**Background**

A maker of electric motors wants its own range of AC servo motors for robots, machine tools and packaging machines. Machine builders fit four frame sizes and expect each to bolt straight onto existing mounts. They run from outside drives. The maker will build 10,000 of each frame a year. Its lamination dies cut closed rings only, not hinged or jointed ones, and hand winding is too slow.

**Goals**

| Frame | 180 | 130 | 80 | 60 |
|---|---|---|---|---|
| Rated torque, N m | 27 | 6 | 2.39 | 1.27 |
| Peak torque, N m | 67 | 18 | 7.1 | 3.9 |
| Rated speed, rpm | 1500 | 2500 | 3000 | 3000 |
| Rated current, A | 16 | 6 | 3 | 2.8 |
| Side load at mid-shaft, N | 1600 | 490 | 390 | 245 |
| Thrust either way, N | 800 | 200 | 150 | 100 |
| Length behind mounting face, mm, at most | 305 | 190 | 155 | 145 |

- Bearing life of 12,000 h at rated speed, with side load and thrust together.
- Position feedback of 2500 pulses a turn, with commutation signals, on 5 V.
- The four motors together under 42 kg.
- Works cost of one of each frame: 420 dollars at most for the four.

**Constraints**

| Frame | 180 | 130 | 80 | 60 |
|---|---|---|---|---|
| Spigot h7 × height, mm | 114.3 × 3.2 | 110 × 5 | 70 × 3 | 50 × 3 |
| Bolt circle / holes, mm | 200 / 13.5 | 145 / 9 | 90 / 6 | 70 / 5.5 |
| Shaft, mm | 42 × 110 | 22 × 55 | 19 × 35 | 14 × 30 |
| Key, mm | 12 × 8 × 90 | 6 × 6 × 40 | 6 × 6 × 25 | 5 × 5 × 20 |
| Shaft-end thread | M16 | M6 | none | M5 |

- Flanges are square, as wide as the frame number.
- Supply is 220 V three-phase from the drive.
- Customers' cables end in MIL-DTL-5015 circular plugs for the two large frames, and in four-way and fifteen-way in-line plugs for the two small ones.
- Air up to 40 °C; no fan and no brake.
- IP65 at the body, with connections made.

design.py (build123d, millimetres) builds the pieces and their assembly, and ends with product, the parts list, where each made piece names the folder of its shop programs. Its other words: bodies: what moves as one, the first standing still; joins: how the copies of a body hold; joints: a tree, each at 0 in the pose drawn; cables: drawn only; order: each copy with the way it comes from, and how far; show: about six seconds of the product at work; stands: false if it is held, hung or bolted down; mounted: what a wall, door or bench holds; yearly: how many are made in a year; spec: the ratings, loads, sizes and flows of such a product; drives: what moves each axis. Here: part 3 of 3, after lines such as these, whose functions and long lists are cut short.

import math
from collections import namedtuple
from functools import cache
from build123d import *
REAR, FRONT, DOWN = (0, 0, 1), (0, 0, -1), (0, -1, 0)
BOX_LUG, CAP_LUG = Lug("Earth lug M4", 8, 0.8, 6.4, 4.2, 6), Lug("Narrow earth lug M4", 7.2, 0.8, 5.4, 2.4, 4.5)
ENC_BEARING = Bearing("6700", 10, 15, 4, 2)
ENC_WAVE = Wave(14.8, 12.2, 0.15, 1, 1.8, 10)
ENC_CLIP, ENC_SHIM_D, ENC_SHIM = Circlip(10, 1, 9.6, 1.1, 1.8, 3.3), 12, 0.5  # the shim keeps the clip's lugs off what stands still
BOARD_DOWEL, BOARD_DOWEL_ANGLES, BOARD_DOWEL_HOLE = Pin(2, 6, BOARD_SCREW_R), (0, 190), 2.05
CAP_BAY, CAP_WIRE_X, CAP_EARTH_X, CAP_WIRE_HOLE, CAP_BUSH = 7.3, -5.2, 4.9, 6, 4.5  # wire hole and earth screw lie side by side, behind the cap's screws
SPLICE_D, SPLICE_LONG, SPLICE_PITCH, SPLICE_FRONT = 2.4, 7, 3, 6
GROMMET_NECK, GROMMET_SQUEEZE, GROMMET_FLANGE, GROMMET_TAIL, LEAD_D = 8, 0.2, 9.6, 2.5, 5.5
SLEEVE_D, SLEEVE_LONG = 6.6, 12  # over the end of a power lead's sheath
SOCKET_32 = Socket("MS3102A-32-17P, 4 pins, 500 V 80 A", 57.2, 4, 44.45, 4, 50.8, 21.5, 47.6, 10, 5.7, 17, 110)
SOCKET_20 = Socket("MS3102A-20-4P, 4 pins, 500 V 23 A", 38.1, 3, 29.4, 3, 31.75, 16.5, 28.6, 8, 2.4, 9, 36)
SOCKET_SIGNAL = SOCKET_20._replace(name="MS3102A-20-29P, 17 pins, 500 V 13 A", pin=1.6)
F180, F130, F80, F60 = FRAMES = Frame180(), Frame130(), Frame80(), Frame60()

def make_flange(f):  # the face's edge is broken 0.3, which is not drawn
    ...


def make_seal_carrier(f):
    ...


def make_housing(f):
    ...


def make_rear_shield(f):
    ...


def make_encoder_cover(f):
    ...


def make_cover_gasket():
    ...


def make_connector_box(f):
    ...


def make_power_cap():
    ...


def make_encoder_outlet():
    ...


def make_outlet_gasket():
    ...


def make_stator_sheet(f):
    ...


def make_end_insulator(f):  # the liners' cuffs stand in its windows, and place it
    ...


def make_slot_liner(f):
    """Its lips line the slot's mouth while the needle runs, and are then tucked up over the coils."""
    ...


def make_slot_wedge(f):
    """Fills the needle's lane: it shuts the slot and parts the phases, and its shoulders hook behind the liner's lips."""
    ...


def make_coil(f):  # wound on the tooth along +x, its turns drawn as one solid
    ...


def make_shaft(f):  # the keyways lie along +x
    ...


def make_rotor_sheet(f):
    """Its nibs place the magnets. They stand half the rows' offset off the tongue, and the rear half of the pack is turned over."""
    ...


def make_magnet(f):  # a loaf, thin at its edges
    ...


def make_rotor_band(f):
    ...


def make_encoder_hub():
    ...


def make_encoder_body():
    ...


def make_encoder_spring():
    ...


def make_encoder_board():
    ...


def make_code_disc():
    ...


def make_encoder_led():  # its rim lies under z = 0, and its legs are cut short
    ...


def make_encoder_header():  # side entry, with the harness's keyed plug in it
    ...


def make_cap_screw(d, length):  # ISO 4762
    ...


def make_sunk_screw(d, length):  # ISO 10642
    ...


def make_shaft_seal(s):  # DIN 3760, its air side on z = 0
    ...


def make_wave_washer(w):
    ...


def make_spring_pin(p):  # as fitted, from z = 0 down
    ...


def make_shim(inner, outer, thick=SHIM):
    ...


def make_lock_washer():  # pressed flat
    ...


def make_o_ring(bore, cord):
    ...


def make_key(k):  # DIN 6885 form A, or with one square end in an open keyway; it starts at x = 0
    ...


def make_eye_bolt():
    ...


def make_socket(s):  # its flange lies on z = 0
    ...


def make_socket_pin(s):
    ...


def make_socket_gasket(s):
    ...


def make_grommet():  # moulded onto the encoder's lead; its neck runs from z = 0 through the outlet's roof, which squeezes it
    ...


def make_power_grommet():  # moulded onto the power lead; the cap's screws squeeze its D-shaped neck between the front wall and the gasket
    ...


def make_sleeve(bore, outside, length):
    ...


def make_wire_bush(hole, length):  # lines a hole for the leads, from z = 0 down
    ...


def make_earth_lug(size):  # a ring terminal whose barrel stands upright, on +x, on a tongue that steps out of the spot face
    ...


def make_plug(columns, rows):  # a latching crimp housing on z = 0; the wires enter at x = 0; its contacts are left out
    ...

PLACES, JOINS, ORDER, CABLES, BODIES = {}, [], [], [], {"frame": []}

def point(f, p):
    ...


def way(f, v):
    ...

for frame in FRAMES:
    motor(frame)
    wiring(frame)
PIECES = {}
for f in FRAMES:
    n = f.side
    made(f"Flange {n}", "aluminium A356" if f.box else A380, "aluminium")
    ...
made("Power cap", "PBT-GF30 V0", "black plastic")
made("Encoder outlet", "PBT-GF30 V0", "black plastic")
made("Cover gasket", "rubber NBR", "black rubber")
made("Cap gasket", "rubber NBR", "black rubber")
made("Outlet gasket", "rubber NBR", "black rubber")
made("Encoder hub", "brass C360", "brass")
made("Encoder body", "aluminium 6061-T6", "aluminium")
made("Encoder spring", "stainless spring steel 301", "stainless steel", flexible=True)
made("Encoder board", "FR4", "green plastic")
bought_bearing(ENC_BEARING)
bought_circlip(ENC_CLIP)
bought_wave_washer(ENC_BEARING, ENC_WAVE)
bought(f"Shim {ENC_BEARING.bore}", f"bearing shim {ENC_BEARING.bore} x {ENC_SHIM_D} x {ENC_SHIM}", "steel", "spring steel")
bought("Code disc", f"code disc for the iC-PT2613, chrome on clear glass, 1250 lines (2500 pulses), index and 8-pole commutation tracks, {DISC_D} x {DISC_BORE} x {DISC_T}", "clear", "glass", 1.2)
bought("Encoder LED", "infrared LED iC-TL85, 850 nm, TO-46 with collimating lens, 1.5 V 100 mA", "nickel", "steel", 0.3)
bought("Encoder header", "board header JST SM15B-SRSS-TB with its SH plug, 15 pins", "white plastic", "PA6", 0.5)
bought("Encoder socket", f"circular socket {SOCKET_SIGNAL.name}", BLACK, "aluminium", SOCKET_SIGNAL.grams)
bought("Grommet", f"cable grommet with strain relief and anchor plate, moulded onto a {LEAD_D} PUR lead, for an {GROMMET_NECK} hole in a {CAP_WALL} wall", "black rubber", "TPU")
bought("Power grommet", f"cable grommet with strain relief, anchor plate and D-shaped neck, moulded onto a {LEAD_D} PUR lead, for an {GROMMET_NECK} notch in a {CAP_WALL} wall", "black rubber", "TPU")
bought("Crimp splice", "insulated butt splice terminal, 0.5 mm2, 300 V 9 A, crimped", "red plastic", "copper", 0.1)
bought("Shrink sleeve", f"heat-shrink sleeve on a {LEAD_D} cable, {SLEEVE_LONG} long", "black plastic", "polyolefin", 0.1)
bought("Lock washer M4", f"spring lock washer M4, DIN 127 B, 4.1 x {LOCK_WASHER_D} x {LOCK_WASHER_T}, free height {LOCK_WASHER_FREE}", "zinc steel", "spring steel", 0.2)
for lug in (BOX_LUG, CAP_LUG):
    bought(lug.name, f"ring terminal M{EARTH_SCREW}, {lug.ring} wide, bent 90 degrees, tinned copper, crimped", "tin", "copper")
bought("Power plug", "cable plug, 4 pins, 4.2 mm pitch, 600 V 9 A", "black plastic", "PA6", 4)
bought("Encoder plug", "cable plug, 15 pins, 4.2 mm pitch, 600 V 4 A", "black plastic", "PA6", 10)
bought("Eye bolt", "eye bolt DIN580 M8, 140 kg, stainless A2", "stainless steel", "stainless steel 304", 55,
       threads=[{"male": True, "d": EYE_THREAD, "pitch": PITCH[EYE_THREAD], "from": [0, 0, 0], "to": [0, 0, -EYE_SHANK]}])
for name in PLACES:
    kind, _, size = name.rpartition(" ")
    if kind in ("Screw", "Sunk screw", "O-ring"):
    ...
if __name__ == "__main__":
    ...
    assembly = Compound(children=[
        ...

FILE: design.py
        *[place * make_code_disc() for place in PLACES["Code disc"]],  # Code disc
        *[place * make_coil(F60) for place in PLACES["Coil 60"]],  # Coil 60
        *[place * make_coil(F80) for place in PLACES["Coil 80"]],  # Coil 80
        *[place * make_coil(F130) for place in PLACES["Coil 130"]],  # Coil 130
        *[place * make_coil(F180) for place in PLACES["Coil 180"]],  # Coil 180
        *[place * make_connector_box(F130) for place in PLACES["Connector box 130"]],  # Connector box 130
        *[place * make_connector_box(F180) for place in PLACES["Connector box 180"]],  # Connector box 180
        *[place * make_cover_gasket() for place in PLACES["Cover gasket"]],  # Cover gasket
        *[place * make_sleeve(F60.wire, SPLICE_D, SPLICE_LONG) for place in PLACES["Crimp splice"]],  # Crimp splice
        *[place * make_earth_lug(BOX_LUG) for place in PLACES["Earth lug M4"]],  # Earth lug M4
        *[place * make_encoder_board() for place in PLACES["Encoder board"]],  # Encoder board
        *[place * make_encoder_body() for place in PLACES["Encoder body"]],  # Encoder body
        *[place * make_encoder_cover(F60) for place in PLACES["Encoder cover 60"]],  # Encoder cover 60
        *[place * make_encoder_cover(F80) for place in PLACES["Encoder cover 80"]],  # Encoder cover 80
        *[place * make_encoder_cover(F130) for place in PLACES["Encoder cover 130"]],  # Encoder cover 130
        *[place * make_encoder_header() for place in PLACES["Encoder header"]],  # Encoder header
        *[place * make_encoder_hub() for place in PLACES["Encoder hub"]],  # Encoder hub
        *[place * make_encoder_led() for place in PLACES["Encoder LED"]],  # Encoder LED
        *[place * make_encoder_outlet() for place in PLACES["Encoder outlet"]],  # Encoder outlet
        *[place * make_plug(5, 3) for place in PLACES["Encoder plug"]],  # Encoder plug
        *[place * make_socket(SOCKET_SIGNAL) for place in PLACES["Encoder socket"]],  # Encoder socket
        *[place * make_encoder_spring() for place in PLACES["Encoder spring"]],  # Encoder spring
        *[place * make_end_insulator(F60) for place in PLACES["End insulator 60"]],  # End insulator 60
        *[place * make_end_insulator(F80) for place in PLACES["End insulator 80"]],  # End insulator 80
        *[place * make_end_insulator(F130) for place in PLACES["End insulator 130"]],  # End insulator 130
        *[place * make_end_insulator(F180) for place in PLACES["End insulator 180"]],  # End insulator 180
        *[place * make_eye_bolt() for place in PLACES["Eye bolt"]],  # Eye bolt
        *[place * make_flange(F60) for place in PLACES["Flange 60"]],  # Flange 60
        *[place * make_flange(F80) for place in PLACES["Flange 80"]],  # Flange 80
        *[place * make_flange(F130) for place in PLACES["Flange 130"]],  # Flange 130
        *[place * make_flange(F180) for place in PLACES["Flange 180"]],  # Flange 180
        *[place * make_grommet() for place in PLACES["Grommet"]],  # Grommet
        *[place * make_housing(F60) for place in PLACES["Housing 60"]],  # Housing 60
        *[place * make_housing(F80) for place in PLACES["Housing 80"]],  # Housing 80
        *[place * make_housing(F130) for place in PLACES["Housing 130"]],  # Housing 130
        *[place * make_housing(F180) for place in PLACES["Housing 180"]],  # Housing 180
        *[place * make_key(F60.key) for place in PLACES["Key 60"]],  # Key 60
        *[place * make_key(F80.key) for place in PLACES["Key 80"]],  # Key 80
        *[place * make_key(F130.key) for place in PLACES["Key 130"]],  # Key 130
        *[place * make_key(F180.key) for place in PLACES["Key 180"]],  # Key 180
        *[place * make_lock_washer() for place in PLACES["Lock washer M4"]],  # Lock washer M4
        *[place * make_magnet(F60) for place in PLACES["Magnet 60"]],  # Magnet 60
        *[place * make_magnet(F80) for place in PLACES["Magnet 80"]],  # Magnet 80
        *[place * make_magnet(F130) for place in PLACES["Magnet 130"]],  # Magnet 130
        *[place * make_magnet(F180) for place in PLACES["Magnet 180"]],  # Magnet 180
        *[place * make_earth_lug(CAP_LUG) for place in PLACES["Narrow earth lug M4"]],  # Narrow earth lug M4
        *[place * make_outlet_gasket() for place in PLACES["Outlet gasket"]],  # Outlet gasket
        *[place * make_power_cap() for place in PLACES["Power cap"]],  # Power cap
        *[place * make_power_grommet() for place in PLACES["Power grommet"]],  # Power grommet
        *[place * make_plug(2, 2) for place in PLACES["Power plug"]],  # Power plug
        *[place * make_socket(F130.socket) for place in PLACES["Power socket 130"]],  # Power socket 130
        *[place * make_socket_pin(F130.socket) for place in PLACES["Power socket 130 pin"]],  # Power socket 130 pin
        *[place * make_socket(F180.socket) for place in PLACES["Power socket 180"]],  # Power socket 180
        *[place * make_socket_pin(F180.socket) for place in PLACES["Power socket 180 pin"]],  # Power socket 180 pin
        *[place * make_rear_shield(F60) for place in PLACES["Rear shield 60"]],  # Rear shield 60
        *[place * make_rear_shield(F80) for place in PLACES["Rear shield 80"]],  # Rear shield 80
        *[place * make_rear_shield(F130) for place in PLACES["Rear shield 130"]],  # Rear shield 130
        *[place * make_rear_shield(F180) for place in PLACES["Rear shield 180"]],  # Rear shield 180
        *[place * make_rotor_band(F60) for place in PLACES["Rotor band 60"]],  # Rotor band 60
        *[place * make_rotor_band(F80) for place in PLACES["Rotor band 80"]],  # Rotor band 80
        *[place * make_rotor_band(F130) for place in PLACES["Rotor band 130"]],  # Rotor band 130
        *[place * make_rotor_band(F180) for place in PLACES["Rotor band 180"]],  # Rotor band 180
        *[place * make_rotor_sheet(F60) for place in PLACES["Rotor sheet 60"]],  # Rotor sheet 60
        *[place * make_rotor_sheet(F80) for place in PLACES["Rotor sheet 80"]],  # Rotor sheet 80
        *[place * make_rotor_sheet(F130) for place in PLACES["Rotor sheet 130"]],  # Rotor sheet 130
        *[place * make_rotor_sheet(F180) for place in PLACES["Rotor sheet 180"]],  # Rotor sheet 180
        *[place * make_seal_carrier(F60) for place in PLACES["Seal carrier 60"]],  # Seal carrier 60
        *[place * make_seal_carrier(F80) for place in PLACES["Seal carrier 80"]],  # Seal carrier 80
        *[place * make_seal_carrier(F130) for place in PLACES["Seal carrier 130"]],  # Seal carrier 130
        *[place * make_seal_carrier(F180) for place in PLACES["Seal carrier 180"]],  # Seal carrier 180
        *[place * make_shaft(F60) for place in PLACES["Shaft 60"]],  # Shaft 60
        *[place * make_shaft(F80) for place in PLACES["Shaft 80"]],  # Shaft 80
        *[place * make_shaft(F130) for place in PLACES["Shaft 130"]],  # Shaft 130
        *[place * make_shaft(F180) for place in PLACES["Shaft 180"]],  # Shaft 180
        *[place * make_shaft_seal(F60.seal) for place in PLACES["Shaft seal 15"]],  # Shaft seal 15
        *[place * make_shaft_seal(F80.seal) for place in PLACES["Shaft seal 20"]],  # Shaft seal 20
        *[place * make_shaft_seal(F130.seal) for place in PLACES["Shaft seal 25"]],  # Shaft seal 25
        *[place * make_shaft_seal(F180.seal) for place in PLACES["Shaft seal 45"]],  # Shaft seal 45
        *[place * make_shim(ENC_BEARING.bore, ENC_SHIM_D, ENC_SHIM) for place in PLACES["Shim 10"]],  # Shim 10
        *[place * make_shim(F60.wave.inner, F60.wave.outer) for place in PLACES["Shim 28"]],  # Shim 28
        *[place * make_shim(F80.wave.inner, F80.wave.outer) for place in PLACES["Shim 35"]],  # Shim 35
        *[place * make_shim(F130.wave.inner, F130.wave.outer) for place in PLACES["Shim 47"]],  # Shim 47
        *[place * make_shim(F180.wave.inner, F180.wave.outer) for place in PLACES["Shim 62"]],  # Shim 62
        *[place * make_sleeve(LEAD_D, SLEEVE_D, SLEEVE_LONG) for place in PLACES["Shrink sleeve"]],  # Shrink sleeve
        *[place * make_slot_liner(F60) for place in PLACES["Slot liner 60"]],  # Slot liner 60
        *[place * make_slot_liner(F80) for place in PLACES["Slot liner 80"]],  # Slot liner 80
        *[place * make_slot_liner(F130) for place in PLACES["Slot liner 130"]],  # Slot liner 130
        *[place * make_slot_liner(F180) for place in PLACES["Slot liner 180"]],  # Slot liner 180
        *[place * make_slot_wedge(F60) for place in PLACES["Slot wedge 60"]],  # Slot wedge 60
        *[place * make_slot_wedge(F80) for place in PLACES["Slot wedge 80"]],  # Slot wedge 80
        *[place * make_slot_wedge(F130) for place in PLACES["Slot wedge 130"]],  # Slot wedge 130
        *[place * make_slot_wedge(F180) for place in PLACES["Slot wedge 180"]],  # Slot wedge 180
        *[place * make_socket_gasket(SOCKET_20) for place in PLACES["Socket gasket 38"]],  # Socket gasket 38
        *[place * make_socket_gasket(SOCKET_32) for place in PLACES["Socket gasket 57"]],  # Socket gasket 57
        *[place * make_spring_pin(F80.pin) for place in PLACES["Spring pin 2x4"]],  # Spring pin 2x4
        *[place * make_spring_pin(BOARD_DOWEL) for place in PLACES["Spring pin 2x6"]],  # Spring pin 2x6
        *[place * make_spring_pin(F130.pin) for place in PLACES["Spring pin 3x6"]],  # Spring pin 3x6
        *[place * make_spring_pin(F130.dowel) for place in PLACES["Spring pin 3x12"]],  # Spring pin 3x12
        *[place * make_spring_pin(F180.pin) for place in PLACES["Spring pin 4x8"]],  # Spring pin 4x8
        *[place * make_stator_sheet(F60) for place in PLACES["Stator sheet 60"]],  # Stator sheet 60
        *[place * make_stator_sheet(F80) for place in PLACES["Stator sheet 80"]],  # Stator sheet 80
        *[place * make_stator_sheet(F130) for place in PLACES["Stator sheet 130"]],  # Stator sheet 130
        *[place * make_stator_sheet(F180) for place in PLACES["Stator sheet 180"]],  # Stator sheet 180
        *[place * make_wave_washer(ENC_WAVE) for place in PLACES["Wave washer 15"]],  # Wave washer 15
        *[place * make_wave_washer(F60.wave) for place in PLACES["Wave washer 28"]],  # Wave washer 28
        *[place * make_wave_washer(F80.wave) for place in PLACES["Wave washer 35"]],  # Wave washer 35
        *[place * make_wave_washer(F130.wave) for place in PLACES["Wave washer 47"]],  # Wave washer 47
        *[place * make_wave_washer(F180.wave) for place in PLACES["Wave washer 62"]],  # Wave washer 62
        *[place * make_wire_bush(CAP_WIRE_HOLE, CAP_BUSH) for place in PLACES["Wire bush 6x4.5"]],  # Wire bush 6x4.5
        *[place * make_wire_bush(9, 7) for place in PLACES["Wire bush 9x7"]],  # Wire bush 9x7
        *[place * make_wire_bush(22, 9) for place in PLACES["Wire bush 22x9"]],  # Wire bush 22x9
        *[place * make_o_ring(52, 1) for place in PLACES["O-ring 52x1"]],  # O-ring 52x1
        *[place * make_o_ring(54, 1) for place in PLACES["O-ring 54x1"]],  # O-ring 54x1
        *[place * make_o_ring(71, 1) for place in PLACES["O-ring 71x1"]],  # O-ring 71x1
        *[place * make_o_ring(74, 1) for place in PLACES["O-ring 74x1"]],  # O-ring 74x1
        *[place * make_o_ring(120, 1.5) for place in PLACES["O-ring 120x1.5"]],  # O-ring 120x1.5
        *[place * make_o_ring(166, 2) for place in PLACES["O-ring 166x2"]],  # O-ring 166x2
        *[place * make_cap_screw(2, 4) for place in PLACES["Screw M2x4"]],  # Screw M2x4
        *[place * make_cap_screw(2, 6) for place in PLACES["Screw M2x6"]],  # Screw M2x6
        *[place * make_cap_screw(2.5, 4) for place in PLACES["Screw M2.5x4"]],  # Screw M2.5x4
        *[place * make_cap_screw(2.5, 10) for place in PLACES["Screw M2.5x10"]],  # Screw M2.5x10
        *[place * make_cap_screw(2.5, 14) for place in PLACES["Screw M2.5x14"]],  # Screw M2.5x14
        *[place * make_cap_screw(3, 8) for place in PLACES["Screw M3x8"]],  # Screw M3x8
        *[place * make_cap_screw(3, 10) for place in PLACES["Screw M3x10"]],  # Screw M3x10
        *[place * make_cap_screw(3, 14) for place in PLACES["Screw M3x14"]],  # Screw M3x14
        *[place * make_cap_screw(3, 30) for place in PLACES["Screw M3x30"]],  # Screw M3x30
        *[place * make_cap_screw(3, 35) for place in PLACES["Screw M3x35"]],  # Screw M3x35
        *[place * make_cap_screw(4, 6) for place in PLACES["Screw M4x6"]],  # Screw M4x6
        *[place * make_cap_screw(4, 8) for place in PLACES["Screw M4x8"]],  # Screw M4x8
        *[place * make_cap_screw(4, 12) for place in PLACES["Screw M4x12"]],  # Screw M4x12
        *[place * make_cap_screw(4, 16) for place in PLACES["Screw M4x16"]],  # Screw M4x16
        *[place * make_cap_screw(4, 45) for place in PLACES["Screw M4x45"]],  # Screw M4x45
        *[place * make_cap_screw(6, 20) for place in PLACES["Screw M6x20"]],  # Screw M6x20
        *[place * make_cap_screw(6, 25) for place in PLACES["Screw M6x25"]],  # Screw M6x25
        *[place * make_cap_screw(8, 20) for place in PLACES["Screw M8x20"]],  # Screw M8x20
        *[place * make_cap_screw(8, 25) for place in PLACES["Screw M8x25"]],  # Screw M8x25
        *[place * make_cap_screw(2, 20) for place in PLACES["Sealing screw M2x20"]],  # Sealing screw M2x20
        *[place * make_cap_screw(2.5, 25) for place in PLACES["Sealing screw M2.5x25"]],  # Sealing screw M2.5x25
        *[place * make_sunk_screw(4, 12) for place in PLACES["Sunk screw M4x12"]],  # Sunk screw M4x12
        *[place * make_sunk_screw(5, 16) for place in PLACES["Sunk screw M5x16"]],  # Sunk screw M5x16
    ])

product = {
    "name": "AC servo motors, 180, 130, 80 and 60 frame",
    "yearly": 10000,
    "pieces": PIECES,
    "bodies": BODIES,
    "joins": JOINS,
    "joints": [{"name": f"shaft {f.side}", "type": "hinge", "on": "frame", "moves": f"rotor {f.side}", "at": point(f, (0, 0, 0)), "axis": way(f, FRONT)} for f in FRAMES],
    "drives": [{"joint": f"shaft {f.side}", "by": [f"Coil {f.side}-1", f"Magnet {f.side}-1"], "rated": f.rated, "peak": f.peak, "speed": 6 * f.rpm} for f in FRAMES],
    # Supply: each motor has its own servo drive outside, which also holds the stop circuit (safe torque off).
    #   U, V, W: 220 V three-phase from the drive; rated / peak 16 / 40 A (180), 6 / 18 A (130), 3 / 9 A (80), 2.8 / 8.5 A (60).
    #            They come by the power socket (180, 130) or the power lead (80, 60) to the three phases, which meet in a star.
    #   Earth:   the fourth pin or core, to a lug with a screw of its own in the housing.
    #   +5 V:    from the drive's encoder port, 0.2 A, by the encoder socket or lead and a 15-core harness to the board's header.
    #   A, B, Z, U, V, W: from the board's two RS-422 drivers back to the drive by the same harness. No brake, no fan.
    "cables": CABLES,
    "order": ORDER,
    "show": [{"move": {f"shaft {f.side}": turn * f.rpm / 1500 for f in FRAMES}, "seconds": seconds} for turn, seconds in ((90, 1), (-180, 1.5), (720, 3.5))],
    "stands": False,
    "mounted": [f"Flange {f.side}-1" for f in FRAMES],
    "spec": {
        "grams": round(1000 * sum(f.kg for f in FRAMES)),
        "volts": 220,  # three-phase from a servo drive, which holds the fuses and the overload trip
        "ip": 65,  # the bodies, with the sockets mated; the flying leads' plugs are open
        "mates": [[f"Flange {f.side}-1", f"PCD {f.bolt_circle}"] for f in FRAMES],
        "loads": [{"joint": f"shaft {f.side}", "newton_metres": f.peak} for f in FRAMES]
                 + [{"on": f"Shaft {f.side}-1", "newtons": f.radial, "way": [0, 0, -1], "at": point(f, (0, 0, -f.shaft_out / 2))} for f in FRAMES],
    },
}
